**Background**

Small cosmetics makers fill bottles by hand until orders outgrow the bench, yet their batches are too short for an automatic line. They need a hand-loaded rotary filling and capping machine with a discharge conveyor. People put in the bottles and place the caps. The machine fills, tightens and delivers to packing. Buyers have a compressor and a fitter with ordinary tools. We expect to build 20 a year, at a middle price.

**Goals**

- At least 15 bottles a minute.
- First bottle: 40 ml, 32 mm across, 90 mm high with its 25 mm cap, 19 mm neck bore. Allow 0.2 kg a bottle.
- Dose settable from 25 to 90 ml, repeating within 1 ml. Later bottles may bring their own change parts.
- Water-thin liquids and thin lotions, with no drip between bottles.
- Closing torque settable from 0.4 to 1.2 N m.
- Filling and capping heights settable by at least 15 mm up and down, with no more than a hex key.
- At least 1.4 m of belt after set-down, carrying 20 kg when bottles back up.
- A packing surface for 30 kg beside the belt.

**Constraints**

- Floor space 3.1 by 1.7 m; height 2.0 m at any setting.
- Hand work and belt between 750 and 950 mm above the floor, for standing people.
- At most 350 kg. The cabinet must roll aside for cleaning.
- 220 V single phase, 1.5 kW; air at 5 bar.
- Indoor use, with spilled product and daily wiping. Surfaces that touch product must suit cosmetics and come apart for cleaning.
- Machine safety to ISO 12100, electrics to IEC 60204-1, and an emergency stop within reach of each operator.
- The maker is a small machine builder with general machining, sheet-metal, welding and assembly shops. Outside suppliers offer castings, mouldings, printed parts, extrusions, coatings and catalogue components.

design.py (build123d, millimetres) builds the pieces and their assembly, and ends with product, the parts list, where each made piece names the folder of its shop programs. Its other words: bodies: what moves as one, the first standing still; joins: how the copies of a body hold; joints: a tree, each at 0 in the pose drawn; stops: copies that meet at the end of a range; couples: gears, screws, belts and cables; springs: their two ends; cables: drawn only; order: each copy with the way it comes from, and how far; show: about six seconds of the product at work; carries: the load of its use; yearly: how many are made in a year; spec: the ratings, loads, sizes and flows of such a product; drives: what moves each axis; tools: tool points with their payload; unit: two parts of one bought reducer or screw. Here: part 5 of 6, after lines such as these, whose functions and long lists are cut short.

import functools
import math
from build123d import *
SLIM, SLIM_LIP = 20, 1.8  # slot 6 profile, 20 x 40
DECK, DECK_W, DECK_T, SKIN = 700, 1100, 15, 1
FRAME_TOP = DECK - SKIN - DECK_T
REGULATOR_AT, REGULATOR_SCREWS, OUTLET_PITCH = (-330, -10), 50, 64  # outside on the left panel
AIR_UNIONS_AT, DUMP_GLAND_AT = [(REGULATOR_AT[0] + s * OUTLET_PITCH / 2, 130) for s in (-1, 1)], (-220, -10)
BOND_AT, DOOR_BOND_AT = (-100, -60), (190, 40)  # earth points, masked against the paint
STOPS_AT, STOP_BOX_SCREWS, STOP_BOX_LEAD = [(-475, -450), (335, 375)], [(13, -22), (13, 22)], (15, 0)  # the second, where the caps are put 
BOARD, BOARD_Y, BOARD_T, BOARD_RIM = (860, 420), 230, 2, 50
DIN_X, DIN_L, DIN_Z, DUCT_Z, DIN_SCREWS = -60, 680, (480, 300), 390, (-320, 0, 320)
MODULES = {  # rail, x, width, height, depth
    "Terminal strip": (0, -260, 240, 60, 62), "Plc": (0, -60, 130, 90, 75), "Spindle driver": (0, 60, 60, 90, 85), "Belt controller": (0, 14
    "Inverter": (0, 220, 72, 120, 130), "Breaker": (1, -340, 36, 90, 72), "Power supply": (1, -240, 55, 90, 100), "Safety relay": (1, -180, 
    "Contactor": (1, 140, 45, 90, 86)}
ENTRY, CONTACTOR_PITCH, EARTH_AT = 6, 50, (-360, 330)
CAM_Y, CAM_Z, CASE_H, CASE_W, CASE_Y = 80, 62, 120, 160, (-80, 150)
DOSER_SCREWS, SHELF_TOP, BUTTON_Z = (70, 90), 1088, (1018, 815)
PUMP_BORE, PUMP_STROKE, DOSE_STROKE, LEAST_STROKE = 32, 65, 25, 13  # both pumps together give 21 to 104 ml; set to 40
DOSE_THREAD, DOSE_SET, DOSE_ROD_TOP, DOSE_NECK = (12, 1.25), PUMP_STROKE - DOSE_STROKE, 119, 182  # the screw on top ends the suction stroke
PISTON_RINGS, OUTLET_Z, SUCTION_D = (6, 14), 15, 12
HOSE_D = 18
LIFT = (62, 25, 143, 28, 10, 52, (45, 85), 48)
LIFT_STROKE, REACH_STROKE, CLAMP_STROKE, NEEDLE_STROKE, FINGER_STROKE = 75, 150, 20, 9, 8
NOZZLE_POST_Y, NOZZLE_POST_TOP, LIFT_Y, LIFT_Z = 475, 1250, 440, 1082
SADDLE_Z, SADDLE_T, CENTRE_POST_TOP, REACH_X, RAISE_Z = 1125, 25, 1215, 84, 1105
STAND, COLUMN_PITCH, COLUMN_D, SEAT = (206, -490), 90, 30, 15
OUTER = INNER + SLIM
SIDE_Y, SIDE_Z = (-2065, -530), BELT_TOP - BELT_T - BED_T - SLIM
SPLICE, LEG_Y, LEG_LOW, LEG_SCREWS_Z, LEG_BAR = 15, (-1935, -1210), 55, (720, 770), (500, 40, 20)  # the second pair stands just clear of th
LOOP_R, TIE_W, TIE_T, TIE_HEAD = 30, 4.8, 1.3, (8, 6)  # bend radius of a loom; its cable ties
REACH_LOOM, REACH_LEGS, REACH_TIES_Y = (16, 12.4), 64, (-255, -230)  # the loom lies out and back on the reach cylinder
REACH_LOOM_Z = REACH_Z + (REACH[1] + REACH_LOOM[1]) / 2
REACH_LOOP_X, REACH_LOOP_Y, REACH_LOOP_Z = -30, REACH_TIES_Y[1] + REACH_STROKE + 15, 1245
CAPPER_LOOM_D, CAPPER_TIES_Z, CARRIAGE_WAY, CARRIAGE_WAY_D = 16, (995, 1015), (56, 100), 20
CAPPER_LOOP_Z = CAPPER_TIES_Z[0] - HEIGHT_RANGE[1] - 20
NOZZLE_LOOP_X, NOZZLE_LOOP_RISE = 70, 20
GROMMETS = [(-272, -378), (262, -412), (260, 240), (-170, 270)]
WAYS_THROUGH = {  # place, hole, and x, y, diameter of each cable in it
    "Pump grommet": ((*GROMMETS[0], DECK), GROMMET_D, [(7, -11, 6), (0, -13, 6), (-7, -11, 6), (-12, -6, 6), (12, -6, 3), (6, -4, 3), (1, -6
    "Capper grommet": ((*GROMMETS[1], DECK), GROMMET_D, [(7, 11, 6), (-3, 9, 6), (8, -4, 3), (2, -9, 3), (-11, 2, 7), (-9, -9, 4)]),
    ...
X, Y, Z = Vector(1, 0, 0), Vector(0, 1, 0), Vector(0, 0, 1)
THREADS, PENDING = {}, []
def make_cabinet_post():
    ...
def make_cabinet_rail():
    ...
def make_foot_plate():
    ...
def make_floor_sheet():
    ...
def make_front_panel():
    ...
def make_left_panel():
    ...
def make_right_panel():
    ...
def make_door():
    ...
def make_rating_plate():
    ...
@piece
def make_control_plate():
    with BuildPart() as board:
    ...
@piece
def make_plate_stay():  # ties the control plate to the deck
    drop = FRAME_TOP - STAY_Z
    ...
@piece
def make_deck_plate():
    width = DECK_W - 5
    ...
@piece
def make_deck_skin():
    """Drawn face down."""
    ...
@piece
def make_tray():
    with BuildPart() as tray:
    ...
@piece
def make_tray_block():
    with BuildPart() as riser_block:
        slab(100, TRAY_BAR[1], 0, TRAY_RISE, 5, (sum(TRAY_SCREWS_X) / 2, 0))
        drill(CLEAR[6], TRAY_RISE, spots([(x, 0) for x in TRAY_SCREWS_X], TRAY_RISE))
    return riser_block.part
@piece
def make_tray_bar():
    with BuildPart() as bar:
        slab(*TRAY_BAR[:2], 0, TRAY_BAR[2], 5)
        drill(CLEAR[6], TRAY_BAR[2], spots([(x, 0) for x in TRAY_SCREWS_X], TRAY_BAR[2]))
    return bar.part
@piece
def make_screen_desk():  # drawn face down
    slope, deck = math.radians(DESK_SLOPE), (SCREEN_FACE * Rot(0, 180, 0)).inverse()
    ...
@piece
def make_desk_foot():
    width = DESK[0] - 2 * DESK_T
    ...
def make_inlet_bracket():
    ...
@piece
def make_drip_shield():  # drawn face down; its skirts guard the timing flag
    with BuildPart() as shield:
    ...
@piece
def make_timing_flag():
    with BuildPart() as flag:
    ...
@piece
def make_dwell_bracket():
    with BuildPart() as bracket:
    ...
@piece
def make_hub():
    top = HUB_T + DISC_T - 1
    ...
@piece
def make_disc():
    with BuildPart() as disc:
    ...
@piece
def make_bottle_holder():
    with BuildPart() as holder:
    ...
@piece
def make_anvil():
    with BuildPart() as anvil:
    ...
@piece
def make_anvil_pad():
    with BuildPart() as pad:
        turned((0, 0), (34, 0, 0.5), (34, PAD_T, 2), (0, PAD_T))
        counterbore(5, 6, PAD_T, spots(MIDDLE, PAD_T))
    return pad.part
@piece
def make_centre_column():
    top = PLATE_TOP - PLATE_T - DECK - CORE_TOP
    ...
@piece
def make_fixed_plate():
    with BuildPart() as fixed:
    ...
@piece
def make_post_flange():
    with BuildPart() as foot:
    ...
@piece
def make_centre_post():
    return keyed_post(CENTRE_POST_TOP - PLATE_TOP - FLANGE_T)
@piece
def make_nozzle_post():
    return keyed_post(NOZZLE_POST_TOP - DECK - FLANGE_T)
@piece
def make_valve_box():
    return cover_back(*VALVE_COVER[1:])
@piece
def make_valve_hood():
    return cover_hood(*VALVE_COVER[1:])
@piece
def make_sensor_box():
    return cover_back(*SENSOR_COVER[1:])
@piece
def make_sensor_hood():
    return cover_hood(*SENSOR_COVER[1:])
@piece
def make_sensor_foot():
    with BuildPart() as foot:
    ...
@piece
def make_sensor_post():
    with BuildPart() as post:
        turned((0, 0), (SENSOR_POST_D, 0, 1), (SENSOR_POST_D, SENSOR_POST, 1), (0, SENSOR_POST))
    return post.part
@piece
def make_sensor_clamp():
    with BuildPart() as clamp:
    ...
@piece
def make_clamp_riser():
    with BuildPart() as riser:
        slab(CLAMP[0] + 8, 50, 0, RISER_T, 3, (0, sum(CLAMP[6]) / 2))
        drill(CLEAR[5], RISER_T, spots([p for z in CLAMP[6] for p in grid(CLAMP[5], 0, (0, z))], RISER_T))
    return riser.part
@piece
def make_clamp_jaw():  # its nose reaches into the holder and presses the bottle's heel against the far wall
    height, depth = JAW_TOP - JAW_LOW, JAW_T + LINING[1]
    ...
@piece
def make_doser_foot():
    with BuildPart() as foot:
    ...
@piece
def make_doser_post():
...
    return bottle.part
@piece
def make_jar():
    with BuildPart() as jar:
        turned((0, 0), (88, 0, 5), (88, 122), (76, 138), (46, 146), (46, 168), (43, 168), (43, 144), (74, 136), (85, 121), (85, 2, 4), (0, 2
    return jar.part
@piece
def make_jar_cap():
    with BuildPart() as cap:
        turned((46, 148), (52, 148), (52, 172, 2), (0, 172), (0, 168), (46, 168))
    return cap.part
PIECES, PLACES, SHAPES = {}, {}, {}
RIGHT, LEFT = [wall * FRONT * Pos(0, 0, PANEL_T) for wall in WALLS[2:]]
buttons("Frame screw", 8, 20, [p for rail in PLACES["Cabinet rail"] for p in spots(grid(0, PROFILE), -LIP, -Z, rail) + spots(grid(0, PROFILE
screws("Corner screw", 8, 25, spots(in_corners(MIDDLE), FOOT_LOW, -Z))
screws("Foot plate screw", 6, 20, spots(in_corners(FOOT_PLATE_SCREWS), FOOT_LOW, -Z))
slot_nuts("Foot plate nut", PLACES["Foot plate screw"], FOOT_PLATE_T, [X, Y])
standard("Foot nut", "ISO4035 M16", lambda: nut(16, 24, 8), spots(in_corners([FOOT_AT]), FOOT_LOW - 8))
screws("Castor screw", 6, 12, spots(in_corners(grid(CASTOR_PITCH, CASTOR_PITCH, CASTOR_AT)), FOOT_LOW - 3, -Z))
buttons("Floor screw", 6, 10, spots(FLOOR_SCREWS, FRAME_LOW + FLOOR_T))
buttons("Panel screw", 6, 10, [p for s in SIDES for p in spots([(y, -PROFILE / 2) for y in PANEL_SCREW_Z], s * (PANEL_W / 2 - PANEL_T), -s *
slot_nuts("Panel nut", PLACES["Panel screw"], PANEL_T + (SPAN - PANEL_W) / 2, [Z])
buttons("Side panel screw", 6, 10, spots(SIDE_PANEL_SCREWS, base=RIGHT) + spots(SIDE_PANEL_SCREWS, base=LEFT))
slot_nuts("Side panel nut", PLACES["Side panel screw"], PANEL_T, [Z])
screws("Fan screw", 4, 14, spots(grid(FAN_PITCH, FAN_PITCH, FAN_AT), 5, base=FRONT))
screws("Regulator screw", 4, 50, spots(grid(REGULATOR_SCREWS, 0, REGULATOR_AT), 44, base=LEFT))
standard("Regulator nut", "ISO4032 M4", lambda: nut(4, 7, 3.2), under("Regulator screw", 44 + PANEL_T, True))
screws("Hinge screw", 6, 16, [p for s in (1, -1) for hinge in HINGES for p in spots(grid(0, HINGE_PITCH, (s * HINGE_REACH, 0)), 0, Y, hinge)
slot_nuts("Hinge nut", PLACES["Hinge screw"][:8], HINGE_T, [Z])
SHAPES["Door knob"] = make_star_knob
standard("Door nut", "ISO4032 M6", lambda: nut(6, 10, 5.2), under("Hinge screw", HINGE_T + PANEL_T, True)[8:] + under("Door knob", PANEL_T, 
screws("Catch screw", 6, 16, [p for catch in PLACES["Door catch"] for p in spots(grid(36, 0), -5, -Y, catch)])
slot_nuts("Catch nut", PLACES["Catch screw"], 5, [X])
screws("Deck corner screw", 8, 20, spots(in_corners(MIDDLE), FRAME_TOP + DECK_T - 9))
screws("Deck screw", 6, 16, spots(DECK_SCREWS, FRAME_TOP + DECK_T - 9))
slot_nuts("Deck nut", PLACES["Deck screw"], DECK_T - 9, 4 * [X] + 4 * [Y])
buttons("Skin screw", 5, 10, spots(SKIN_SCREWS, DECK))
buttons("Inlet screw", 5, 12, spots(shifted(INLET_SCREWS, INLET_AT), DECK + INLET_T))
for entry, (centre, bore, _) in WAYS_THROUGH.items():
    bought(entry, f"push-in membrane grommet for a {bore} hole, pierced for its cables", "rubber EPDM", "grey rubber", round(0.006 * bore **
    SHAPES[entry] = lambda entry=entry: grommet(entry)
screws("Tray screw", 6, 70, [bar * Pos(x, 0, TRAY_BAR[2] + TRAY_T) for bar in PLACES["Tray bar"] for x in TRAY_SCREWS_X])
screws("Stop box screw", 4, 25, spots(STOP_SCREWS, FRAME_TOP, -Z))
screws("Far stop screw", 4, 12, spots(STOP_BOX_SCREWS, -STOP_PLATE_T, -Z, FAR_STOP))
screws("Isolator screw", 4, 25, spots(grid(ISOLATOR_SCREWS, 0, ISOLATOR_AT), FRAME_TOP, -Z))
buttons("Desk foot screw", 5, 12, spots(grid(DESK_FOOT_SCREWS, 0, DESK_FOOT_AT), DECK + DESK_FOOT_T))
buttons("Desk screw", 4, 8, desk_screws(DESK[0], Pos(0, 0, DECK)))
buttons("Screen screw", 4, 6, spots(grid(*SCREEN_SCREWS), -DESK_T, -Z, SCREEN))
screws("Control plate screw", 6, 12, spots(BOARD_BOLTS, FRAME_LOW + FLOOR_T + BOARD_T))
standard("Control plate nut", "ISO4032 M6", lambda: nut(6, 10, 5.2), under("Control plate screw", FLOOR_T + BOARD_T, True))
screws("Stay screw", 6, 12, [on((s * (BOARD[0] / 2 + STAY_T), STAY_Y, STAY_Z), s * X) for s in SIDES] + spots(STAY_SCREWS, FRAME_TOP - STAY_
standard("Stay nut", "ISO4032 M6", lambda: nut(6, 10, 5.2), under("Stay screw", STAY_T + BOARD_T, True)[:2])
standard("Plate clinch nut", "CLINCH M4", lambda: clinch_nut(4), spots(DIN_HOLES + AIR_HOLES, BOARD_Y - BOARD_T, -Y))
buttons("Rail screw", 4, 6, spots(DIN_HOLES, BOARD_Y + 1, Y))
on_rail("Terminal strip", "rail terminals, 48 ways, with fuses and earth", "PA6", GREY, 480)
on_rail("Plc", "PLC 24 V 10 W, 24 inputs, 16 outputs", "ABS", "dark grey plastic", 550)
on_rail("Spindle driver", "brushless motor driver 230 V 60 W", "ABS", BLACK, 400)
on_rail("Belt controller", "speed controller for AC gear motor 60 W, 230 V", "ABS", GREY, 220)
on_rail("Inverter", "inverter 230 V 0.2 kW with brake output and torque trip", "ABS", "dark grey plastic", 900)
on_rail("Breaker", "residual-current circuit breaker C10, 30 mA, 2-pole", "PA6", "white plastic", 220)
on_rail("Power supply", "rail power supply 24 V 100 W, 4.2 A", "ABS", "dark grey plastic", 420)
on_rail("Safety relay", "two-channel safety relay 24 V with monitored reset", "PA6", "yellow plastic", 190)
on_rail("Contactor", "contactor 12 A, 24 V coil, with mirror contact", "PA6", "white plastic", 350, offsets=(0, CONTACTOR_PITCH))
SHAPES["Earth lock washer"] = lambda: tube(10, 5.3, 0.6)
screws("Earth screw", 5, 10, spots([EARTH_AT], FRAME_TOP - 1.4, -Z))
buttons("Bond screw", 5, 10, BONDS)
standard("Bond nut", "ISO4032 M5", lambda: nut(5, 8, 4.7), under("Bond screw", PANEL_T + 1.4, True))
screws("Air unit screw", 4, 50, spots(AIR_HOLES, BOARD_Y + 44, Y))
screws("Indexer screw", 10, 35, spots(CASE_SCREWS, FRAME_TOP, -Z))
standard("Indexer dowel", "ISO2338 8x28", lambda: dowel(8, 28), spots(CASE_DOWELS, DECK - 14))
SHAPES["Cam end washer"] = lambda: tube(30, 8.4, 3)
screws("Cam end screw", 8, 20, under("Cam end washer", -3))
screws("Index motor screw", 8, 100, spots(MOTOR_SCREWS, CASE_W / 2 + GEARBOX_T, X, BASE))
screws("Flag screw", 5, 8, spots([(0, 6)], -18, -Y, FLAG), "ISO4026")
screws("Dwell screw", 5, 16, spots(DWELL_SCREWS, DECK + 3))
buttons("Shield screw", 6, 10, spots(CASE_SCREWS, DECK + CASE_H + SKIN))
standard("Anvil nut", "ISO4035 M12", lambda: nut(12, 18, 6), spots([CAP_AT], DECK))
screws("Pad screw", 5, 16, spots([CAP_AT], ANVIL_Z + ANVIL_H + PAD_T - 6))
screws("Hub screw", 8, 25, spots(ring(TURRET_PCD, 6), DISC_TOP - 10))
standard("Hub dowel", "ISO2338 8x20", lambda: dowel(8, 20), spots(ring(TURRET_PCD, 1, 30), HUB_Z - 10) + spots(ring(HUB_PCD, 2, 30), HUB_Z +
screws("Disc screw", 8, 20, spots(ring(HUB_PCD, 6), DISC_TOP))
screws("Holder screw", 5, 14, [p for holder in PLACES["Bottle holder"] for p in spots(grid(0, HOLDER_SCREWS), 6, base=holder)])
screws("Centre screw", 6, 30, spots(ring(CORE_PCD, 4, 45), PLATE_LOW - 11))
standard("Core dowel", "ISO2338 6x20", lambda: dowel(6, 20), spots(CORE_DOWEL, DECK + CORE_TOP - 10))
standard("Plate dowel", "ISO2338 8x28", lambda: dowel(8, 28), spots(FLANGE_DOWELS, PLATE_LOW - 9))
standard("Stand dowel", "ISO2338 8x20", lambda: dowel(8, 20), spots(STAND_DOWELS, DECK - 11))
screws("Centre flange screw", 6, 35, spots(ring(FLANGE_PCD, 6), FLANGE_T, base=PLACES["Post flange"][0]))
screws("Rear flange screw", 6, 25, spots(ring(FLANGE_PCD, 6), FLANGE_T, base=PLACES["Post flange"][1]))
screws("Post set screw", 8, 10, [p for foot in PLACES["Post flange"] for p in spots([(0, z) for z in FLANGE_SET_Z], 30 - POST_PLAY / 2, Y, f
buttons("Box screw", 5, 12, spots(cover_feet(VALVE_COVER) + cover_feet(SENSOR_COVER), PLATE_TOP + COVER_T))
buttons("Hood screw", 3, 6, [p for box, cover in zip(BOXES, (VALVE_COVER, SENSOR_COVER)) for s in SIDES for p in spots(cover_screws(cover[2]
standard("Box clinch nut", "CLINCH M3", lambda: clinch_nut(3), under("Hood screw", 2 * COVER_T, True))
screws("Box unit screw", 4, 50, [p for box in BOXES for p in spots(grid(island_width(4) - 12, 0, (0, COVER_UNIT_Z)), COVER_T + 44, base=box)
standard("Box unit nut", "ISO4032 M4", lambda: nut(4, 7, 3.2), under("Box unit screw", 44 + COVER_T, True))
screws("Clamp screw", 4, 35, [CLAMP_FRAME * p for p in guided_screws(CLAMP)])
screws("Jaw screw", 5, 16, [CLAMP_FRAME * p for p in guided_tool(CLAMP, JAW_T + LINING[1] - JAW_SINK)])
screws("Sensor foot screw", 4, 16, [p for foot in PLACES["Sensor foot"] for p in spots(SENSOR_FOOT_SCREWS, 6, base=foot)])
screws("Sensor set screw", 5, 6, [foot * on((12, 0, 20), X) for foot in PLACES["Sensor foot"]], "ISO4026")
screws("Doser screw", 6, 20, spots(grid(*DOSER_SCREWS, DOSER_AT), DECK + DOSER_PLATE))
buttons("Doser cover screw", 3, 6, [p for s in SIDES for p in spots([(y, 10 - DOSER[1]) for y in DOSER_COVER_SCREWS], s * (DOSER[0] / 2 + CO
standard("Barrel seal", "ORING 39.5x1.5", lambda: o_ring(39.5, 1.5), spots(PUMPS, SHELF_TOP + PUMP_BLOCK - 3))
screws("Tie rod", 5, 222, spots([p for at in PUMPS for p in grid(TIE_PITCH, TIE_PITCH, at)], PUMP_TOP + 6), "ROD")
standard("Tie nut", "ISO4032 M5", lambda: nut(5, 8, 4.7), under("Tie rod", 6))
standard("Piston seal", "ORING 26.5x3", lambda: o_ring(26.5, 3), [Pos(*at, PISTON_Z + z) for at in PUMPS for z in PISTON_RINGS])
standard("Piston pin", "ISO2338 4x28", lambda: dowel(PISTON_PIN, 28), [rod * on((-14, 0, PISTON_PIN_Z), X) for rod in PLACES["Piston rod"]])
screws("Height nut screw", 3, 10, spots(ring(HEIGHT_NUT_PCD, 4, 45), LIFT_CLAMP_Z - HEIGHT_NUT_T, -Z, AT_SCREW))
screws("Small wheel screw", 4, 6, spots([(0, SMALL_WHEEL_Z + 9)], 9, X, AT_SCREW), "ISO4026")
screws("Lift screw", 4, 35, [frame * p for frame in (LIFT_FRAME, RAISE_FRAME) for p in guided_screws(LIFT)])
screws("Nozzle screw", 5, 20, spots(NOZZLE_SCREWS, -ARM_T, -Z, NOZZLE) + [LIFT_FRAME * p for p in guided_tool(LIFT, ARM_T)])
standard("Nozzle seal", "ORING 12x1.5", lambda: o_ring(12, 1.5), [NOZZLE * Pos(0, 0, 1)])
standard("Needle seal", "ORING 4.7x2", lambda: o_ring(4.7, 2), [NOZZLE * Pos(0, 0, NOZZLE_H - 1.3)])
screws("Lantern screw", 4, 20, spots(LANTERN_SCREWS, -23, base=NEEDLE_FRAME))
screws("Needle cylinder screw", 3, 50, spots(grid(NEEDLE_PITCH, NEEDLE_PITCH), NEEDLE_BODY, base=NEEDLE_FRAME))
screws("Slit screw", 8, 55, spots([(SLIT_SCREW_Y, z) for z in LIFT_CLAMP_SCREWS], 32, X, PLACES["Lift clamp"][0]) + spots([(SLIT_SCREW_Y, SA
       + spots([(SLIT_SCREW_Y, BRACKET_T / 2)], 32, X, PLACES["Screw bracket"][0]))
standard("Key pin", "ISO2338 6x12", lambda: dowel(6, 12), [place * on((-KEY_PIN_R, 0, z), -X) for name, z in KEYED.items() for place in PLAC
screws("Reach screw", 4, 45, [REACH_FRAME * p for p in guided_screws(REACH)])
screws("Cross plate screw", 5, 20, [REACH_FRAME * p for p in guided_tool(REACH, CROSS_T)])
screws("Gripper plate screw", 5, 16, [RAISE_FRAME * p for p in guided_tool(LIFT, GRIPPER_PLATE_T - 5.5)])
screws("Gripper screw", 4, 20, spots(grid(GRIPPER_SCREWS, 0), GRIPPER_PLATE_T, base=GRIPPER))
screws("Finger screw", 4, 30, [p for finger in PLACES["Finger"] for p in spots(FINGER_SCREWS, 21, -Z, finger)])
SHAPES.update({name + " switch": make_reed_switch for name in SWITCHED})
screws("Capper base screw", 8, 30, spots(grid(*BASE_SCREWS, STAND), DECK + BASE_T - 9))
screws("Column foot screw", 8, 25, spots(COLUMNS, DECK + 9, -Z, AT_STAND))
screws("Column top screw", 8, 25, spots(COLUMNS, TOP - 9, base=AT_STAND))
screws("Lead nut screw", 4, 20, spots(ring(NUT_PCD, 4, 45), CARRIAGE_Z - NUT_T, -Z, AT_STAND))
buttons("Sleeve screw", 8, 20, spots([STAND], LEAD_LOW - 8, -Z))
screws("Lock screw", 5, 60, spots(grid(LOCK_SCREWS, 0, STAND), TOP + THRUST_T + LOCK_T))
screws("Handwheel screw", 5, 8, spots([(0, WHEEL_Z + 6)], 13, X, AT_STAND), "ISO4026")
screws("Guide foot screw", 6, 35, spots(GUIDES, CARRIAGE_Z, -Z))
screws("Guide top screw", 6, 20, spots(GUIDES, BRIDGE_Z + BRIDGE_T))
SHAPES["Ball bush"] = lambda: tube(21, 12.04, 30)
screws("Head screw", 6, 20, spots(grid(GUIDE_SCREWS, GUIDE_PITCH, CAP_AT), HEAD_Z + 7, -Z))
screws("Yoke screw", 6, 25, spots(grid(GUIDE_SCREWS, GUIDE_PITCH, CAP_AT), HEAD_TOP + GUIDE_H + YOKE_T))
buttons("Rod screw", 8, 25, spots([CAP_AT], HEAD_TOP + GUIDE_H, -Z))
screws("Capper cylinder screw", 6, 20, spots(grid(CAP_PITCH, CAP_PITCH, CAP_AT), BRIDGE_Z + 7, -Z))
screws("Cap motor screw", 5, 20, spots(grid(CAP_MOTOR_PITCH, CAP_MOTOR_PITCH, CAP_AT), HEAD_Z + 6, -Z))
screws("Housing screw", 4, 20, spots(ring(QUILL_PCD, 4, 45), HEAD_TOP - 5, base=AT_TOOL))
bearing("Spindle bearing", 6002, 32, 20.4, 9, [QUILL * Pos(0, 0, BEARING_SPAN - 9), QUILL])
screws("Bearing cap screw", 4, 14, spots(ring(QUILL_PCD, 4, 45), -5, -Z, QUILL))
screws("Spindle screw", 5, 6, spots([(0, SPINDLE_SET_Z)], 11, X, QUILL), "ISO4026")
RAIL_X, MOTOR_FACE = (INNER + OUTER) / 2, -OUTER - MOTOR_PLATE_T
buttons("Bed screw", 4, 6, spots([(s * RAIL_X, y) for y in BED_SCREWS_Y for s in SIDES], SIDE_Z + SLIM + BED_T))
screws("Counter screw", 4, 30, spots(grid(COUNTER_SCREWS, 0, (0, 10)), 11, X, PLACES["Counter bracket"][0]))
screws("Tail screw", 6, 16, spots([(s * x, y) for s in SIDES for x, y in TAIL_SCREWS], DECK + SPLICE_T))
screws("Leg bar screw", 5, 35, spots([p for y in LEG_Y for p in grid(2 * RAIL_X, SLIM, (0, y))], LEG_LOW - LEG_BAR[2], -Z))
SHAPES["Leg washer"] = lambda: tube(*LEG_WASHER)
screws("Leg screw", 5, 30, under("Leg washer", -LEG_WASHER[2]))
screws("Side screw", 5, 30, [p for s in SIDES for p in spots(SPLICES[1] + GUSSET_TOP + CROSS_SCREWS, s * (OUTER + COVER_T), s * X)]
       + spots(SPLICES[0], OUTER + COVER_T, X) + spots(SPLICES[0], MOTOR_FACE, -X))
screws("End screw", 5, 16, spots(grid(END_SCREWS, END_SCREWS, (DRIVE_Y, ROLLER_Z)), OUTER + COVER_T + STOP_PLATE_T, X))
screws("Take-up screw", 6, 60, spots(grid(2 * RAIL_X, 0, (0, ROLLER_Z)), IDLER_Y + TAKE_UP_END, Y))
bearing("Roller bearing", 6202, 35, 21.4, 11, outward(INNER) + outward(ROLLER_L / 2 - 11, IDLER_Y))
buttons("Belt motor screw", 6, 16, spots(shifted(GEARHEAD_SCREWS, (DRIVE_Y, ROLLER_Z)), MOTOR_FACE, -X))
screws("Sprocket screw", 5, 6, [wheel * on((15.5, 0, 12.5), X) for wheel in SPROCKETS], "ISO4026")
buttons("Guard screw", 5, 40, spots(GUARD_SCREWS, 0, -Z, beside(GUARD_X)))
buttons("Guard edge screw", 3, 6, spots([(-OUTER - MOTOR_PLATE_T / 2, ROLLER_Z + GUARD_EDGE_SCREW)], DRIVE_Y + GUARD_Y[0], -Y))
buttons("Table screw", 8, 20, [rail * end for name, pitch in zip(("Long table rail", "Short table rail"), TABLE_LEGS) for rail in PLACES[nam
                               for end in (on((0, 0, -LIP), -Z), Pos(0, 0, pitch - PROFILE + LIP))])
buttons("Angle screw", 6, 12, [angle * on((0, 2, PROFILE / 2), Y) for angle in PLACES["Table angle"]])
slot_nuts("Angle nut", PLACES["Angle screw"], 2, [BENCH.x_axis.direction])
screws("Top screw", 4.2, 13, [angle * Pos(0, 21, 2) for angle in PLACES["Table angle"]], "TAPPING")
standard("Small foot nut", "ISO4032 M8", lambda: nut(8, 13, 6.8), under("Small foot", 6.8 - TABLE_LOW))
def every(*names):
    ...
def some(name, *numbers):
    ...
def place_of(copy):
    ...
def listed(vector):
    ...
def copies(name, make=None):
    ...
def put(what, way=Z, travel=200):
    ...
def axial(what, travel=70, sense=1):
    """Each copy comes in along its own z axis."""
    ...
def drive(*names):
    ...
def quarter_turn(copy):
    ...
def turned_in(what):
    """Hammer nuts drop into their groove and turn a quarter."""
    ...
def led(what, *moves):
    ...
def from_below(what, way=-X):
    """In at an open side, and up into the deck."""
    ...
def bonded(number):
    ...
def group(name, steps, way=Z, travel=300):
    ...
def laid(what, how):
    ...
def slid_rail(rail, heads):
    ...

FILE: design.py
def assembly_order():
    frame = put("Cabinet post") + [step for k in range(8) for step in slid_rail(f"Cabinet rail-{k + 1}", every("Frame screw")[4 * k:4 * k + 4])]
    frame += turned_in("Foot plate nut") + put("Foot plate", -Z, 60) + drive("Corner screw", "Foot plate screw") + put("Castor", -Z, 60) + drive("Castor screw")
    for k in range(1, 5):
        frame += group(f"foot {k}", put(some("Machine foot", k)) + put(some("Foot nut", k)), -Z, 150)
    frame += put("Floor sheet", Z, 650) + drive("Floor screw") + turned_in("Panel nut") + turned_in("Hinge nut") + turned_in("Catch nut") + turned_in("Deck nut")
    frame += put("Door catch", -Y, 60) + drive("Catch screw")
    frame += axial("Front panel", 80, -1) + drive("Panel screw", "Fan", "Fan filter", "Fan screw", "Rating plate", "Cable gland", some("Gland nut", 1, 2, 3)) + bonded(3)
    controls = put("Control plate") + drive("Plate clinch nut", "Din rail", "Wire duct", "Rail screw", *MODULES)
    controls += drive("Lower island", "Air unit screw") + put("Plate stay") + drive(some("Stay screw", 1, 2), "Stay nut")
    frame += group("controls", controls, Z, 650) + drive("Control plate screw", "Control plate nut")
    deck = drive("Deck plate", "Deck corner screw", "Deck screw") + from_below(some("Stay screw", 3)) + from_below(some("Stay screw", 4), X) + put("Deck skin")
    deck += drive("Skin screw", "Pump grommet", "Capper grommet", "Motor grommet", "Dwell grommet", "Indexer dowel", "Stand dowel", "Desk foot", "Desk foot screw")
    deck += group("desk", put("Screen desk") + drive("Touch screen", "Screen screw")) + drive("Desk screw", "Inlet bracket", "Inlet screw", "Inlet union", some("Gland nut", 4, 5))
    deck += put(some("Stop box", 1, 2) + some("Stop head", 1, 2) + some("Reset button", 1, 2)) + put("Isolator") + from_below(some("Stop box screw", 1, 2)) + from_below(some("Stop grommet", 1))
    deck += from_below(some("Stop box screw", 3, 4) + every("Isolator screw"), Y) + from_below(some("Stop grommet", 2) + every("Mains grommet", "Screen grommet"), Y)

    table = put(every("Indexer housing", "Indexer turret", "Indexer cam", "Turret bearing", "Cam bearing")) + from_below("Indexer screw")
    table += put(every("Index motor", "Index motor sleeve"), X, 120) + drive("Index motor screw", "Cam end washer", "Cam end screw") + put("Timing flag", -X, 60)
    table += drive("Flag screw", "Dwell bracket", "Dwell screw", "Dwell switch") + put("Drip shield") + drive("Shield screw")
    table += group("anvil", drive("Anvil", "Anvil pad", "Pad screw") + put("Anvil nut", -Z))
    table += drive(some("Hub dowel", 1), "Hub", "Hub screw", some("Hub dowel", 2, 3), "Disc", "Disc screw", "Bottle holder", "Holder screw")
    table += drive("Core dowel", "Centre column", "Centre screw", "Plate dowel", "Fixed plate")
    for k in (1, 2):
        table += group(f"flange {k}", put(some("Post flange", k)) + drive(some("Key pin", k)))
    table += drive("Centre flange screw", "Rear flange screw", "Centre post", "Nozzle post", "Post set screw")
    for k, box in enumerate(("Valve box", "Sensor box")):
        table += group(box.lower(), put(box) + axial(every("Box clinch nut")[4 * k:4 * k + 4], 20))
    table += axial("Box screw", 30) + put("Edge trim") + drive("Upper island", "Distributor", "Box unit screw") + axial("Box unit nut", 30)
    table += put(every("Valve hood", "Sensor hood"), -Y, 100) + axial("Hood screw", 20)
    clamp = put(every("Clamp cylinder", "Clamp slide")) + put("Clamp switch") + put("Clamp jaw") + put("Jaw lining") + drive("Jaw screw")
    table += put("Clamp riser") + group("clamp", clamp)
    table += drive("Clamp screw", "Sensor foot", "Sensor foot screw", some("Sensor post", 1, 2)) + axial("Sensor set screw", 20)

    transfer = put("Saddle arm") + drive(some("Key pin", 3), some("Slit screw", 3)) + put(every("Reach cylinder", "Reach slide")) + put("Reach switch") + drive("Reach screw", "Cross plate", "Cross plate screw")
    transfer += put(["Lift cylinder-2", "Lift slide-2"], -Y) + put(some("Lift switch", 3, 4), -Y) + drive(some("Lift screw", 5, 6, 7, 8)) + put("Gripper plate", -Y)
    gripper = put(every("Gripper", "Gripper jaw")) + put("Gripper switch") + put("Finger", -Z) + drive("Finger screw", some("Small throttle", 11, 12))
    transfer += drive("Gripper plate screw") + group("gripper", gripper, -Y) + axial("Gripper screw", 30)

    nozzle = put("Nozzle body") + drive("Needle seal", "Lantern", "Lantern screw", "Hose elbow")
    nozzle += group("needle", put(every("Needle cylinder", "Needle rod")) + put("Needle switch") + put("Needle", -Z)) + drive("Needle cylinder screw") + put("Needle tip", -Z)
    nozzle += group("spout", put("Nozzle tube") + put("Nozzle seal"), -Z) + put("Nozzle arm", -Z) + drive(some("Nozzle screw", 1, 2))
    saddle = put("Lift clamp") + put("Height nut", -Z) + drive("Height nut screw", some("Key pin", 4)) + put("Height screw") + put(some("Height collar", 1), -Z) + put(some("Height collar", 2))
    filler = group("nozzle saddle", saddle) + group("screw bracket", put("Screw bracket") + drive("Height bush", some("Key pin", 5)))
    filler += drive(some("Slit screw", 1, 2, 4), "Small handwheel", "Small wheel screw")
    filler += put(["Lift cylinder-1", "Lift slide-1"]) + put(some("Lift switch", 1, 2)) + drive(some("Lift screw", 1, 2, 3, 4))
    filler += group("nozzle", nozzle, X) + drive(some("Nozzle screw", 3, 4))

    doser = put("Doser foot") + put("Doser post") + put("Pump shelf") + drive("Start button", "Mode switch", "Button nut")
    doser += led(every("Button grommet"), 30 * Z, 100 * Y)
    doser = group("dosing post", doser + put("Doser cover", Y, 60) + drive("Doser cover screw"), Z, 450) + drive("Doser screw")
    for k in (2, 1):
        plunger = put([f"{name}-{k}" for name in ("Dosing cylinder", "Dosing rod", "Dose screw", "Dose nut")]) + put(some("Pump head", k), -Z) + put(some("Piston rod", k), -Z)
        plunger += put(some("Piston", k), -Z) + drive(some("Piston pin", k)) + put(some("Piston seal", 2 * k), -Z) + put(some("Piston seal", 2 * k - 1), -Z)
        doser += group(f"valves {k}", put(some("Valve block", k)) + drive(some("Suction valve", k), some("Delivery valve", k)), Z, 500)
        doser += group(f"barrel {k}", put(some("Barrel", k)) + put(some("Barrel seal", k), -Z), Z, 400) + group(f"plunger {k}", plunger, Z, 350)
    doser += axial("Tie rod", 430) + axial("Tie nut", 220) + put(some("Band switch", 1, 3)) + put(some("Band switch", 2, 4))

    carriage = put("Carriage") + drive("Column bush") + put("Lead nut", -Z) + drive("Lead nut screw", "Guide rod", "Guide foot screw")
    head = put("Spindle housing") + put(["Spindle bearing inner ring-1", "Spindle bearing outer ring-1"], -Z) + put("Bearing spacer", -Z) + put("Spindle spacer", -Z)
    head += put(["Spindle bearing inner ring-2", "Spindle bearing outer ring-2"], -Z) + put("Bearing cap", -Z) + drive("Bearing cap screw") + put("Spindle")
    head += drive("Head plate", "Housing screw") + put(every("Cap motor", "Cap motor shaft")) + drive("Cap motor screw", "Spindle screw") + put(some("Ball bush", 1, 2))
    head += put("Guide block") + drive("Head screw") + put("Bush spacer") + put(some("Ball bush", 3, 4))
    head += put(every("Clutch hub", "Clutch spring", "Clutch", "Clutch quill"), -Z) + put("Chuck", -Z) + put("Chuck insert", -Z)
    bridge = put("Bridge") + put(every("Capper cylinder", "Capper rod")) + put("Capper switch", -X) + drive("Capper cylinder screw", some("Throttle", 5, 6)) + put("Yoke", -Z) + drive("Rod screw")
    carriage += group("capping head", head, Z, 420) + group("bridge", bridge) + drive("Guide top screw", "Yoke screw")
    carriage += put("Lead screw", Z, 600) + put("Stop sleeve", -Z) + drive("Sleeve screw")
    capper = group("stand", drive("Capper base", "Column", "Column foot screw")) + drive("Capper base screw") + group("carriage", carriage, Z, 450)
    capper += group("top plate", put("Top plate") + put("Lead bush", -Z)) + drive("Column top screw") + put(every("Thrust seat", "Thrust washer")) + put("Thrust nut")
    capper += put("Thrust block") + put("Lock block") + drive("Lock screw", "Clamping lever", "Handwheel", "Handwheel screw")
    fittings = drive("Centre grommet", "Nozzle grommet", "Carriage grommet") + axial(every("Throttle")[:4], 20) + axial(every("Small throttle")[:10], 20)
    fittings += laid(every("Reach tie", "Column tie"), "tied")

    def bearings(*numbers):
        return [step for k in numbers for step in axial([f"Roller bearing inner ring-{k}", f"Roller bearing outer ring-{k}"])]

    belt = put(some("Conveyor rail", 1)) + put("Cross bar", X) + put(some("Conveyor rail", 2), X) + turned_in("Small hammer nut") + put(every("Splice plate", "Leg gusset"), -Z)
    belt += drive("Slider bed", "Bed screw")
    belt += group("drive end", put("Drive roller") + laid(every("Roller lagging"), "wound") + drive("Drive stub", "Plain stub") + bearings(1, 2) + put("Left drive plate", -X) + put("Right drive plate", X), -Y)
    belt += group("idler end", put("Idler roller") + put("Idler shaft", X, 300) + bearings(3, 4) + drive("Idler spacer") + put(["Idler plate-1"], -X) + put(["Idler plate-2"], X)
                  + drive("Take-up screw"), Y)
    belt += laid(every("Belt", "Belt strip"), "wound") + group("left cover", put("Left cover") + put("Cover strip"), -X) + put("Right cover", X) + put("Motor plate", -X)
    tail = some("Side screw", 1, 2, 3, 4, 13, 14, 15, 16)
    belt += drive([copy for copy in every("Side screw") if copy not in tail]) + put(every("Belt motor", "Belt motor shaft"), X, 300) + drive("Belt motor screw") + axial("Key", 20)
    belt += group("far stop", put("Stop plate") + put(["Stop box-3", "Stop head-3", "Reset button-3"], X) + drive("Far stop screw", some("Stop grommet", 3)), X) + drive("End screw")
    belt += put("Sprocket", -X) + axial("Sprocket screw", 20) + laid(every("Chain"), "wound") + put("Guard spacer", -X) + put("Chain guard", -X) + drive("Guard screw", "Guard edge screw")
    belt += put("Conveyor leg", -Z) + drive("Leg washer", "Leg screw") + put("Leg bar", -Z) + drive("Leg bar screw") + put("Cable clip", -Z)
    bench = put("Table leg")
    for k in (1, 2, 5, 6, 3, 4, 7, 8):
        bench += slid_rail(every("Long table rail", "Short table rail")[k - 1], some("Table screw", 2 * k - 1, 2 * k))
    bench += turned_in("Angle nut") + put("Table angle") + drive("Angle screw", "Table top", "Top screw")
    for k in range(1, 9):
        (bench if k < 5 else belt).extend(group(f"small foot {k}", put(some("Small foot", k)) + put(some("Small foot nut", k)), -Z, 60))
    rest = group("table", bench, -Y, 600) + drive("Tail bracket", "Tail screw") + [{"group": "conveyor", "steps": belt}] + led(["@conveyor"], 160 * Z, -250 * Y) + drive(tail)
    last = put("Counter bracket", X) + drive("Counter screw") + put(some("Sensor post", 3)) + put("Sensor clamp", Z, 250) + axial("Photo sensor", 50) + axial("Star knob", 30)
    last += put(some("Tray block", 1, 2), -X) + put(some("Tray block", 3, 4), X)
    last += put(some("Tray bar", 1, 2), -X) + put(some("Tray bar", 3, 4), X) + put(["Tray-1"], -X) + put(["Tray-2"], X) + drive("Tray screw")
    last += from_below(some("Earth tag", 1)) + from_below(some("Earth lock washer", 1)) + from_below("Earth screw") + put("Mains plug", Y)
    last += from_below("Deck bush") + turned_in("Side panel nut") + group("right wall", put("Right panel") + bonded(1), X)
    left = put("Left panel") + drive("Air union", "Small gland", "Small gland nut", "Regulator", "Regulator screw", "Regulator nut") + bonded(2)
    for k in (1, 2):
        door = put(some("Door", k)) + put(some("Frame leaf", 2 * k - 1, 2 * k) + some("Door leaf", 2 * k - 1, 2 * k), Y)
        door += axial(some("Lock barrel", k)) + axial(some("Lock nut", k)) + bonded(3 + k)
        last += group(f"door {k}", door + drive(every("Hinge screw")[4 + 4 * k:8 + 4 * k], some("Door knob", k), every("Door nut")[4 * k - 4:4 * k] + some("Door nut", 8 + k)), Y)
    last += drive(every("Hinge screw")[:8])
    last += [{**led([copy], -60 * Y, -1100 * X)[0], "turn": quarter_turn(copy)} for copy in every("Lock plug")]
    last += group("left wall", left, -X) + drive("Side panel screw") + put("Parts bin") + put("Bottle") + put(every("Jar", "Jar cap"))
    return frame + deck + table + transfer + filler + rest + doser + capper + fittings + last


# Cables, air tubes and hoses

LEAD_WIRE, EARTH_WIRE, TUBE, HOSE = "black rubber", "#9bb820 plastic", "#a9c6e8 plastic", "#233f6e rubber"


def cable(d, finish, *runs, bend=3.3):
    """Each run is a body and its corners, which are rounded; between two runs the cable hangs free."""
    through = []
    for body, corners in runs:
        points = [Vector(corner) for corner in corners]
        legs = [b - a for a, b in zip(points, points[1:])]
        needs = [0] + [bend * d * math.tan(math.radians(a.get_angle(b)) / 2) for a, b in zip(legs, legs[1:])] + [0]
        rooms = [(leg.length - 1) / max(a + b, 1) for leg, a, b in zip(legs, needs, needs[1:])]
        backs = [need * min(1, *rooms[max(k - 1, 0):k + 1]) for k, need in enumerate(needs)]
        for k, leg in enumerate(legs):
            way = leg.normalized()
            ends = [points[k] + way * backs[k], points[k + 1] - way * backs[k + 1]]
            if (ends[1] - ends[0]).length < 2:
                ends = [ends[k > 0]]
            through += [[body, [round(v, 1) for v in end], listed(way)] for end in ends]
    return {"d": d, "finish": finish, "through": through}


def fixed(d, finish, *corners, **more):
    return cable(d, finish, ("frame", corners), **more)


def loom(lane, *middle):
    """The corners of one line in a loom; lane is its offset from the loom's middle at the start."""
    points = [Vector(corner) for corner in middle]
    ways = [(b - a).normalized() for a, b in zip(points, points[1:])]
    aside, corners = Vector(lane), []
    for point, a, b in zip(points, ways[:1] + ways, ways + ways[-1:]):
        aside -= a * aside.dot(a + b) / a.dot(a + b)
        corners.append(point + aside)
    return corners


def mouth(copy, at, way, run):
    """Where a cable leaves a piece, and its first corner."""
    return [(place_of(copy) * Pos(Vector(at) + way * length)).position for length in (0, run)]


def port(copy, run=24):
    return mouth(copy, (16, 0, 12), X, run)


def reed(copy, run):
    return mouth(copy, (0, -2, 11), Z, run)


def valve(name, number, z):
    x, depth = island_ports(5 if name == "Lower island" else 4)[number]
    start = mouth(name + "-1", (x, 30, depth), Y, 1)[0]
    return [start, Vector(start.X, start.Y, z)]


def terminal(name, way, z, tier=0):
    """From a terminal of a rail device, up or down to the height z."""
    rail, x, _, height, _ = MODULES[name]
    at = (x + 10 * way, BOARD_Y + 30 + 9 * tier)
    return [Vector(*at, DIN_Z[rail] + math.copysign(height / 2 - ENTRY, z - DIN_Z[rail])), Vector(*at, z)]


def riser(start, through, lane, z):
    """Level under the deck, and up through a grommet."""
    at, _, lanes = WAYS_THROUGH[through + " grommet"]
    x, y = at[0] + lanes[lane][0], at[1] + lanes[lane][1]
    return [*start, Vector(x, y, Vector(start[-1]).Z), Vector(x, y, z)]


def drop(start, end):
    """Level to above or below the other end's first corner, and straight to it."""
    return [*start, Vector(end[1].X, end[1].Y, Vector(start[-1]).Z), *end[::-1]]


def jumper(a, way_a, b, way_b, z, tier=-1, d=5):
    first, second = terminal(a, way_a, z, tier), terminal(b, way_b, z, tier)
    return fixed(d, LEAD_WIRE, *([first[0], second[0]] if first[1] == second[1] else first + second[::-1]))


def cabinet_cables():
    strip, relay = "Terminal strip", "Safety relay"
    gland = mouth("Cable gland-1", (0, 0, 60), -Z, 210)
    supply = valve("Lower island", 10, 555)

    def earth(number, run=40):
        return mouth(f"Earth tag-{number}", (20, 0, 3), X, run)[::-1]

    def outlet(x, y):
        corners = [(REGULATOR_AT[1] + 17, 26), (y - 95, 26), (y - 55, 56), (y, 56), (y, 6)]
        return fixed(8, TUBE, *[(LEFT * Pos(x, up, out)).position for up, out in corners])

    def door_earth(number, side, start):
        """A long bight beside the hinge lets the door swing."""
        low, tag = earth(4 + number, place_of(f"Earth tag-{4 + number}").position.Z - 290)
        return cable(4, EARTH_WIRE, ("frame", [*start, (start[1].X, 465, start[1].Z), (side * 470, 465, start[1].Z), (side * 470, 448, start[1].Z)]), (f"door {number}", [low - 22 * Y, low, tag]))

    return [
        fixed(8, LEAD_WIRE, *mouth("Mains plug-1", (0, 0, 0), -Z, 40), (-250, 300, 4), (-250, -380, 4), (-300, -580, 120), (-420, -580, 170), *gland, (455, -370, 240),
              *riser([(455, 380, 240)], "Mains", 0, DECK + 25)),
        fixed(8, LEAD_WIRE, *riser([*terminal("Breaker", 0, 215), (-340, 380, 215)], "Mains", 1, DECK + 25)),
        fixed(4, EARTH_WIRE, *terminal(strip, -10, FRAME_TOP - 3), earth(1)[1]),
        fixed(4, EARTH_WIRE, *terminal(strip, -9, 535, 1), (-350, 390, 535), (460, 390, 535), (460, BOND_AT[0], 480), *earth(2)),
        fixed(4, EARTH_WIRE, *terminal(strip, -11, 560, -1), (-480, 251, 560), (-490, -BOND_AT[0], 480), *earth(3)),
        fixed(4, EARTH_WIRE, *drop(terminal(strip, 2, 565, -1), earth(4)[::-1])),
        door_earth(1, 1, terminal(strip, -10, 580, 1)), door_earth(2, -1, terminal(strip, -11, 580, 1)),
        jumper("Breaker", 0, strip, -8, DUCT_Z), jumper(strip, 0, "Power supply", -2, DUCT_Z), jumper("Power supply", 2, strip, 4, DUCT_Z),
        jumper(strip, 8, relay, 0, DUCT_Z), jumper(strip, 11, "Plc", -5, DUCT_Z), jumper(relay, 0, "Plc", -4, DUCT_Z - 12, 0), jumper(strip, -4, "Contactor", -1, DUCT_Z - 5, 1),
        jumper("Contactor", 0, "Contactor", 5, 232), jumper("Contactor", 4, "Spindle driver", 0, DUCT_Z - 8), jumper("Contactor", 5, "Belt controller", 0, DUCT_Z + 4),
        jumper("Contactor", 6, "Inverter", 2, DUCT_Z), jumper(relay, 0, "Contactor", -1, 232), jumper(relay, 0, "Contactor", 6, 224, 0),
        jumper("Plc", 6, "Spindle driver", -2, 545), jumper("Spindle driver", 2, "Belt controller", -2, 545), jumper("Belt controller", 2, "Inverter", -2, 560),
        fixed(4, LEAD_WIRE, *terminal(relay, 0, 230, 1), (-460, 269, 230), *mouth("Small gland-1", (0, 0, -50), Z, 100), *mouth("Regulator-1", (40, 0, 22), X, 25)[::-1]),
        fixed(7, LEAD_WIRE, *terminal("Plc", 6, 590, 1), (20, 320, 590), (290, 320, 590), *valve("Lower island", 11, 590)[::-1]),
        fixed(5, LEAD_WIRE, *drop(terminal(strip, 5, 645), mouth("Fan-1", (50, -42, 38), Z, 40))),
        fixed(6, LEAD_WIRE, *riser(terminal("Plc", 5, 635), "Screen", 0, DECK + 33)),
        fixed(5, LEAD_WIRE, *drop(terminal(strip, 10, 640), mouth("Stop box-2", (*STOP_BOX_LEAD, 20), -Z, 45))),
        fixed(5, LEAD_WIRE, *riser(terminal(strip, -6, 640), "Stop", 0, DECK + 20)),
        fixed(4, LEAD_WIRE, *riser(terminal("Plc", -6, 575, -1), "Button", 0, BUTTON_Z[1] - 10)),
        fixed(4, LEAD_WIRE, *riser(terminal("Plc", -6, 600), "Button", 1, 730), (-378, -364, 790), (-378, -364, 930), *mouth("Start button-1", (0, -10, -38), -Y, 25)[::-1]),
        fixed(8, LEAD_WIRE, *terminal("Inverter", 2, 590), (*GROMMETS[2], 650), *mouth("Index motor-1", (215, 240, CAM_Z), X, 45)[::-1]),
        fixed(4, LEAD_WIRE, *riser(terminal("Plc", -6, 560, 1), "Dwell", 0, DECK + CAM_Z), *mouth("Dwell switch-1", (0, 0, 32), Z, 30)[::-1]),
        *[outlet(*at) for at in AIR_UNIONS_AT],
        fixed(8, TUBE, *mouth("Air union-1", (0, 0, -2), -Z, 70), (-400, 405, 555), (supply[1].X, 405, 555), *supply[::-1]),
        fixed(8, TUBE, *riser([*mouth("Air union-2", (0, 0, -2), -Z, 60), (-455, 120, 535)], "Centre", 0, 1262), *valve("Upper island", 8, 1130)[::-1]),
        fixed(7, LEAD_WIRE, *riser(terminal("Plc", 1, 655), "Centre", 1, 1256), *valve("Upper island", 9, 1130)[::-1]),
        fixed(7, LEAD_WIRE, *riser(terminal("Plc", 2, 570), "Centre", 2, 1268), *valve("Distributor", 8, 1090)[::-1])]


def doser_cables():
    def up_the_post(start, lane, x, y):
        return [*riser(start, "Pump", lane, 960), (x, y, 1060), (x, y, 1130)]

    def band(number):
        return mouth(f"Band switch-{number}", (-4, 25, 0), -X, 24)[::-1]

    def suction(number, union, x, y):
        """The product stays above the deck."""
        z = DECK + SUCTION_D / 2
        return fixed(SUCTION_D, TUBE, *mouth(f"Inlet union-{union}", (0, 0, 2), -Z, 70), (x - 130, 340, z), (x, 200, z), (x, y, z), (x, y, 930),
                     *mouth(f"Suction valve-{number}", (0, 0, 36), Z, 39)[::-1])

    return [
        fixed(6, TUBE, *up_the_post(valve("Lower island", 4, 620), 0, -268, -394), *port("Throttle-1")[::-1]),
        fixed(6, TUBE, *up_the_post(valve("Lower island", 5, 595), 1, -274, -398), (-290, -365, 1290), (-282, -322, 1335), *port("Throttle-2", 42)[::-1]),
        fixed(6, TUBE, *up_the_post(valve("Lower island", 6, 575), 2, -280, -402), *port("Throttle-3", 24)[::-1]),
        fixed(6, TUBE, *up_the_post(valve("Lower island", 7, 615), 3, -287, -405), (-322, -335, 1250), (-322, -258, 1345), *port("Throttle-4", 42)[::-1]),
        fixed(3, LEAD_WIRE, *up_the_post(terminal("Plc", -3, 625, -1), 4, -262, -388), (-272, -384, 1200), (-273, -352, 1300), *band(1)),
        fixed(3, LEAD_WIRE, *up_the_post(terminal("Plc", -3, 600), 5, -267, -388), (-275, -376, 1200), (-280, -352, 1320), *band(2)),
        fixed(3, LEAD_WIRE, *up_the_post(terminal("Plc", -4, 595, -1), 6, -272, -388), (-321, -320, 1230), (-320, -275, 1300), *band(3)),
        fixed(3, LEAD_WIRE, *up_the_post(terminal("Plc", -4, 605), 7, -278, -393), (-326, -320, 1230), (-329, -280, 1330), *band(4)),
        suction(1, 2, -268, -352), suction(2, 1, -292, -300)]


def nozzle_cables():
    crest = NOZZLE_POST_TOP + 24

    def tail(number):
        return mouth(f"Hose elbow-{number}", (26, 0, 19), X, 30)[::-1]

    def lift_reed(number):
        """Up the groove, and on above the cylinder."""
        return reed(f"Lift switch-{number}", LIFT_Z + LIFT[2] - place_of(f"Lift switch-{number}").position.Z + 42)[::-1]

    def over(lane, start, z):
        return riser(start, "Nozzle", lane, NOZZLE_POST_TOP + z)

    def looped(d, finish, start, x, rear, front, z, end):
        """A loop hangs beside the post and pays out the nozzle's lift and height."""
        return cable(d, finish, ("frame", [*start, (x, rear, start[-1].Z), (x, rear, z)]), ("nozzle", [(x, front, z + NOZZLE_LOOP_RISE), (x, front, end[1].Z), *end[::-1]]))

    switch = reed("Needle switch-1", 20)
    behind_hose = [*switch, *[(x, 396, switch[1].Z) for x in (24, NOZZLE_LOOP_X - 5)]]
    return [
        cable(HOSE_D, HOSE, ("frame", [*mouth("Delivery valve-1", (0, 0, 36), Z, 50), (-185, -40, 1222), (-134, 100, 1262), (-110, 150, 1268)]), ("nozzle", tail(2)), bend=10),
        cable(HOSE_D, HOSE, ("frame", [*mouth("Delivery valve-2", (0, 0, 36), Z, 45), (-152, -50, 1172), (-108, 90, 1208)]), ("nozzle", tail(1)), bend=10),
        cable(6, TUBE, ("frame", [*over(0, valve("Lower island", 8, 610), 24), (-80, 490, crest), (-90, 540, 1235)]), ("nozzle saddle", port("Small throttle-1", 45)[::-1])),
        cable(6, TUBE, ("frame", [*over(1, valve("Lower island", 9, 566), 24), (-125, 474, crest), (-125, 505, 1265)]), ("nozzle saddle", port("Small throttle-2", 28)[::-1])),
        looped(6, TUBE, over(2, valve("Lower island", 2, 625), 38), -NOZZLE_LOOP_X, 458, 315, 1115, port("Small throttle-9")),
        looped(6, TUBE, over(3, valve("Lower island", 3, 650), 30), NOZZLE_LOOP_X, 472, 329, 1145, port("Small throttle-10")),
        cable(3, LEAD_WIRE, ("frame", [*over(4, terminal("Plc", -1, 660, 1), 14), (36, 448, 1264), (36, 448, 1285)]), ("nozzle saddle", lift_reed(1))),
        cable(3, LEAD_WIRE, ("frame", [*over(5, terminal("Plc", -2, 590, 1), 14), (-36, 448, 1264), (-36, 448, 1285)]), ("nozzle saddle", lift_reed(2))),
        looped(3, LEAD_WIRE, over(6, terminal("Plc", 2, 667, 1), 32), NOZZLE_LOOP_X - 5, 464, 346, 1145, behind_hose)]


def table_cables():
    def tube_from(number, z):
        return valve("Upper island", number, z)

    def lead_from(number, z):
        return valve("Distributor", number, z)

    def sensor(number):
        return mouth(f"Photo sensor-{number}", (0, 0, 18), Z, 35)[::-1]

    def looped(d, finish, start, lane, onward, *further):
        """The loom is tied out and back on the reach cylinder, and rolls in a loop from there to the head."""
        out, back, z = REACH_X - REACH_LEGS / 2, REACH_X + REACH_LEGS / 2, REACH_LOOM_Z
        turn, x, y = REACH_TIES_Y[0] - TIE_W - LOOP_R, REACH_LOOP_X, REACH_LOOP_Y
        line = loom((lane[0], 0, lane[1]), (-72, 70, 1160), (-72, -30, 1160), (out, -105, z), (out, turn, z), (back, turn, z), (back, REACH_TIES_Y[1] + TIE_W, z),
                    (x + 45, y, REACH_LOOP_Z), (x, y, REACH_LOOP_Z), (x, y - 90, REACH_LOOP_Z))
        return cable(d, finish, ("frame", start + line[:-3]), ("cross slide", line[-3:] + onward), *further, bend=LOOP_R / d)

    def to_gripper(*end):
        """The last stretch rises by half the stroke, and falls as much with the gripper down."""
        crest = Vector(end[0].X, end[0].Y, REACH_LOOP_Z + (LIFT_STROKE + REACH_LOOM[1]) / 2)
        return "gripper", [crest + (LOOP_R + 2) * Y, crest, *end]

    def to_reed(number, x):
        end = reed(f"Lift switch-{number}", RAISE_Z + LIFT[2] - place_of(f"Lift switch-{number}").position.Z + 16)
        return [(x, -300, REACH_LOOP_Z + 8), (x, -350, end[1].Z), *end[::-1]]

    grip, joining = mouth("Gripper switch-1", (0, 1, -8), Y, 14), (-76, 124)
    return [
        looped(6, TUBE, tube_from(3, 1112), (4.7, -3.1), [], to_gripper(port("Small throttle-11")[0])),
        looped(6, TUBE, tube_from(2, 1125), (4.7, 3.1), [], to_gripper(port("Small throttle-12")[0])),
        looped(6, TUBE, tube_from(1, 1112), (-4.7, -3.1), [(-55, -220, REACH_LOOP_Z - 15), *port("Small throttle-3", 70)[::-1]]),
        looped(6, TUBE, tube_from(0, 1125), (-4.7, 3.1), port("Small throttle-4", 34)[::-1]),
        fixed(6, TUBE, *tube_from(4, 1122), (-28, -42, 1208), (48, -120, 1208), *port("Small throttle-5")[::-1], bend=4),
        fixed(6, TUBE, *tube_from(5, 1110), (-36, -50, 1205), *port("Small throttle-6")[::-1], bend=4),
        fixed(6, TUBE, *tube_from(6, 1118), (-30, 150, 1105), (0, 110, 885), (120, 0, 885), (110, -150, 885), (125, -180, 958), *port("Small throttle-7", 45)[::-1]),
        fixed(6, TUBE, *tube_from(7, 1105), (-42, 150, 1090), (-12, 100, 885), (108, -2, 885), (95, -140, 885), (95, -175, 948), *port("Small throttle-8", 35)[::-1]),
        looped(3, LEAD_WIRE, [*lead_from(2, 1090), (*joining, 1120)], (0, 0), to_reed(3, -27)),
        looped(3, LEAD_WIRE, [*lead_from(3, 1064), (*joining, 1113)], (0, -3.4), to_reed(4, -32)),
        looped(3, LEAD_WIRE, [*lead_from(0, 1105), (*joining, 1127)], (0, 3.4), [], to_gripper(*grip[::-1])),
        fixed(3, LEAD_WIRE, *lead_from(6, 1058), (125, 180, 1050), (128, 160, 882), (140, 0, 882), (135, -120, 882), *reed("Clamp switch-1", 45)[::-1]),
        fixed(3, LEAD_WIRE, *lead_from(4, 1070), *reed("Reach switch-1", 200)[::-1]),
        fixed(3, LEAD_WIRE, *lead_from(5, 1060), *reed("Reach switch-2", 50)[::-1]),
        fixed(4, LEAD_WIRE, *lead_from(1, 1040), (20, 190, 1035), (10, 180, 890), (-140, 150, 890), (-150, 150, 1060), (-250, 150, 1060), (-240, 120, 970), *sensor(1), bend=12),
        fixed(4, LEAD_WIRE, *lead_from(7, 1045), (160, 170, 1035), (200, 40, 960), *sensor(2), bend=8)]


def capper_cables():
    way, _, lanes = WAYS_THROUGH["Carriage grommet"]
    tied = (STAND[0] + COLUMN_PITCH / 2, STAND[1] + (COLUMN_D + CAPPER_LOOM_D) / 2)
    rising, crest = (178, -445), CAPPER_TIES_Z[1] + LOOP_R + CAPPER_LOOM_D / 2

    def looped(finish, start, lane, z, onward, *further):
        """The loom rises behind the left column, is tied down the right one, and hangs in a loop from there to the carriage."""
        u, v, d = lanes[lane]
        line = loom((u, v, 0), Vector(way) + 25 * Z, (*way[:2], CAPPER_LOOP_Z), (way[0], (way[1] + tied[1]) / 2, CAPPER_LOOP_Z),
                    (*tied, CAPPER_TIES_Z[0] - TIE_W), (*tied, crest), (*rising, crest), (*rising, 860))[::-1]
        return cable(d, finish, ("frame", riser(start, "Capper", lane, z) + line[:4]), ("carriage", line[4:] + onward), *further, bend=LOOP_R / d)

    def capper_reed(number):
        return mouth(f"Capper switch-{number}", (0, 1, -8), Y, 28)[::-1]

    return [
        looped(TUBE, valve("Lower island", 0, 585), 0, 775, [(195, -380, 1386), *port("Throttle-5", 51)[::-1]]),
        looped(TUBE, valve("Lower island", 1, 665), 1, 735, [(200, -370, 1430), *port("Throttle-6", 45)[::-1]]),
        looped(LEAD_WIRE, terminal("Plc", 3, 625), 2, 745, [(205, -385, 1441), *capper_reed(2)]),
        looped(LEAD_WIRE, terminal("Plc", 4, 580), 3, 725, [(205, -365, 1391), *capper_reed(1)]),
        looped(LEAD_WIRE, terminal("Spindle driver", 0, 660), 4, 725, [(266, -390, 1245), (240, -362, 1275)],
               ("capping head", [(186, -295, 1312), *mouth("Cap motor-1", (-38, 0, 65), -X, 38)[::-1]]))]


def conveyor_cables():
    gland, under_rail = mouth("Cable gland-2", (0, 0, -110), Z, 170), SIDE_Z - SLIM - 6
    stop_gland, below_clips = mouth("Cable gland-3", (0, 0, -110), Z, 170), under_rail - 9.5

    def round_leg(side, y):
        """Past the outside of a leg, under the cover's edge."""
        return [(side * x, y + v, under_rail) for x, v in ((RAIL_X, 80), (OUTER + 5, 35), (OUTER + 5, -35), (RAIL_X, -80))]
    return [
        fixed(7, LEAD_WIRE, *drop(terminal("Belt controller", 0, 555), gland[::-1]), (-RAIL_X, -580, gland[1].Z), (-RAIL_X, -580, under_rail), *round_leg(-1, LEG_Y[1]), (-RAIL_X, -1800, under_rail),
              (-60, -1900, 730), (-50, -2090, 662), *mouth("Belt motor-1", (0, -43, 135), -Y, 30)[::-1]),
        fixed(4, LEAD_WIRE, *riser(terminal("Plc", 0, 610), "Capper", 5, 720), (RAIL_X, -425, 720), (RAIL_X, -545, under_rail), (RAIL_X, -960, under_rail),
              (190, -1020, 800), *mouth("Photo sensor-3", (0, 0, 18), Z, 25)[::-1]),
        # The far stop's lead is bound under the counter's as far as the counter, and clipped to the rail from there
        fixed(5, LEAD_WIRE, *drop(terminal("Terminal strip", 7, 565), stop_gland[::-1]), (RAIL_X, -580, below_clips), (RAIL_X, -1000, below_clips), (RAIL_X, -1050, under_rail),
              *round_leg(1, LEG_Y[1]), *round_leg(1, LEG_Y[0])[:3], (96, -2050, 765), *mouth("Stop box-3", (*STOP_BOX_LEAD, 20), -Z, 55)[::-1])]

DOSE_TURNS = [360 * (stroke - DOSE_STROKE) / DOSE_THREAD[1] for stroke in (LEAST_STROKE, PUMP_STROKE)]


def slide(name, parent, body, copy, axis, low, high, **more):
    return {"name": name, "type": "slide", "on": parent, "moves": body, "at": listed(place_of(copy).position), "axis": listed(axis), "range": [low, high], **more}


def hinge(name, parent, body, copy, axis, **more):
    return {"name": name, "type": "hinge", "on": parent, "moves": body, "at": listed(place_of(copy).position), "axis": listed(axis), **more}


def air(joint, body, rod, newtons, speed):
    """Rated at 5 bar, peak at 6."""
    return {"joint": joint, "by": [body, rod], "rated": newtons, "peak": round(1.2 * newtons), "speed": speed}


def with_threads(name, entry):
    threads = THREADS.get(SHAPES[name].__name__ if name in SHAPES else "make_" + name.lower().replace(" ", "_"))
    return {**entry, "threads": threads} if threads else entry


if __name__ == "__main__":
    assembly = Compound(children=[
        *copies("Cabinet post", make_cabinet_post),  # Cabinet post
        *copies("Cabinet rail", make_cabinet_rail),  # Cabinet rail
        *copies("Frame screw"),  # Frame screw
        *copies("Foot plate", make_foot_plate),  # Foot plate
        *copies("Corner screw"),  # Corner screw
        *copies("Foot plate screw"),  # Foot plate screw
        *copies("Foot plate nut"),  # Foot plate nut
        *copies("Machine foot", make_machine_foot),  # Machine foot
        *copies("Foot nut"),  # Foot nut
        *copies("Castor", make_castor),  # Castor
        *copies("Castor screw"),  # Castor screw
        *copies("Floor sheet", make_floor_sheet),  # Floor sheet
        *copies("Floor screw"),  # Floor screw
        *copies("Front panel", make_front_panel),  # Front panel
        *copies("Right panel", make_right_panel),  # Right panel
        *copies("Left panel", make_left_panel),  # Left panel
        *copies("Panel screw"),  # Panel screw
        *copies("Panel nut"),  # Panel nut
        *copies("Side panel screw"),  # Side panel screw
        *copies("Side panel nut"),  # Side panel nut
        *copies("Rating plate", make_rating_plate),  # Rating plate
        *copies("Fan filter", make_fan_filter),  # Fan filter
        *copies("Fan", make_fan),  # Fan
        *copies("Fan screw"),  # Fan screw
        *copies("Cable gland", make_cable_gland),  # Cable gland
        *copies("Inlet bracket", make_inlet_bracket),  # Inlet bracket
        *copies("Inlet union", make_inlet_union),  # Inlet union
        *copies("Gland nut", make_gland_nut),  # Gland nut
        *copies("Regulator", make_regulator),  # Regulator
        *copies("Regulator screw"),  # Regulator screw
        *copies("Regulator nut"),  # Regulator nut
        *copies("Air union", make_air_union),  # Air union
        *copies("Small gland", make_small_gland),  # Small gland
        *copies("Small gland nut", make_small_gland_nut),  # Small gland nut
        *copies("Door", make_door),  # Door
        *copies("Frame leaf", make_frame_leaf),  # Frame leaf
        *copies("Door leaf", make_door_leaf),  # Door leaf
        *copies("Hinge screw"),  # Hinge screw
        *copies("Hinge nut"),  # Hinge nut
        *copies("Door knob"),  # Door knob
        *copies("Door nut"),  # Door nut
        *copies("Door catch", make_door_catch),  # Door catch
        *copies("Catch screw"),  # Catch screw
        *copies("Catch nut"),  # Catch nut
        *copies("Lock barrel", make_lock_barrel),  # Lock barrel
        *copies("Lock plug", make_lock_plug),  # Lock plug
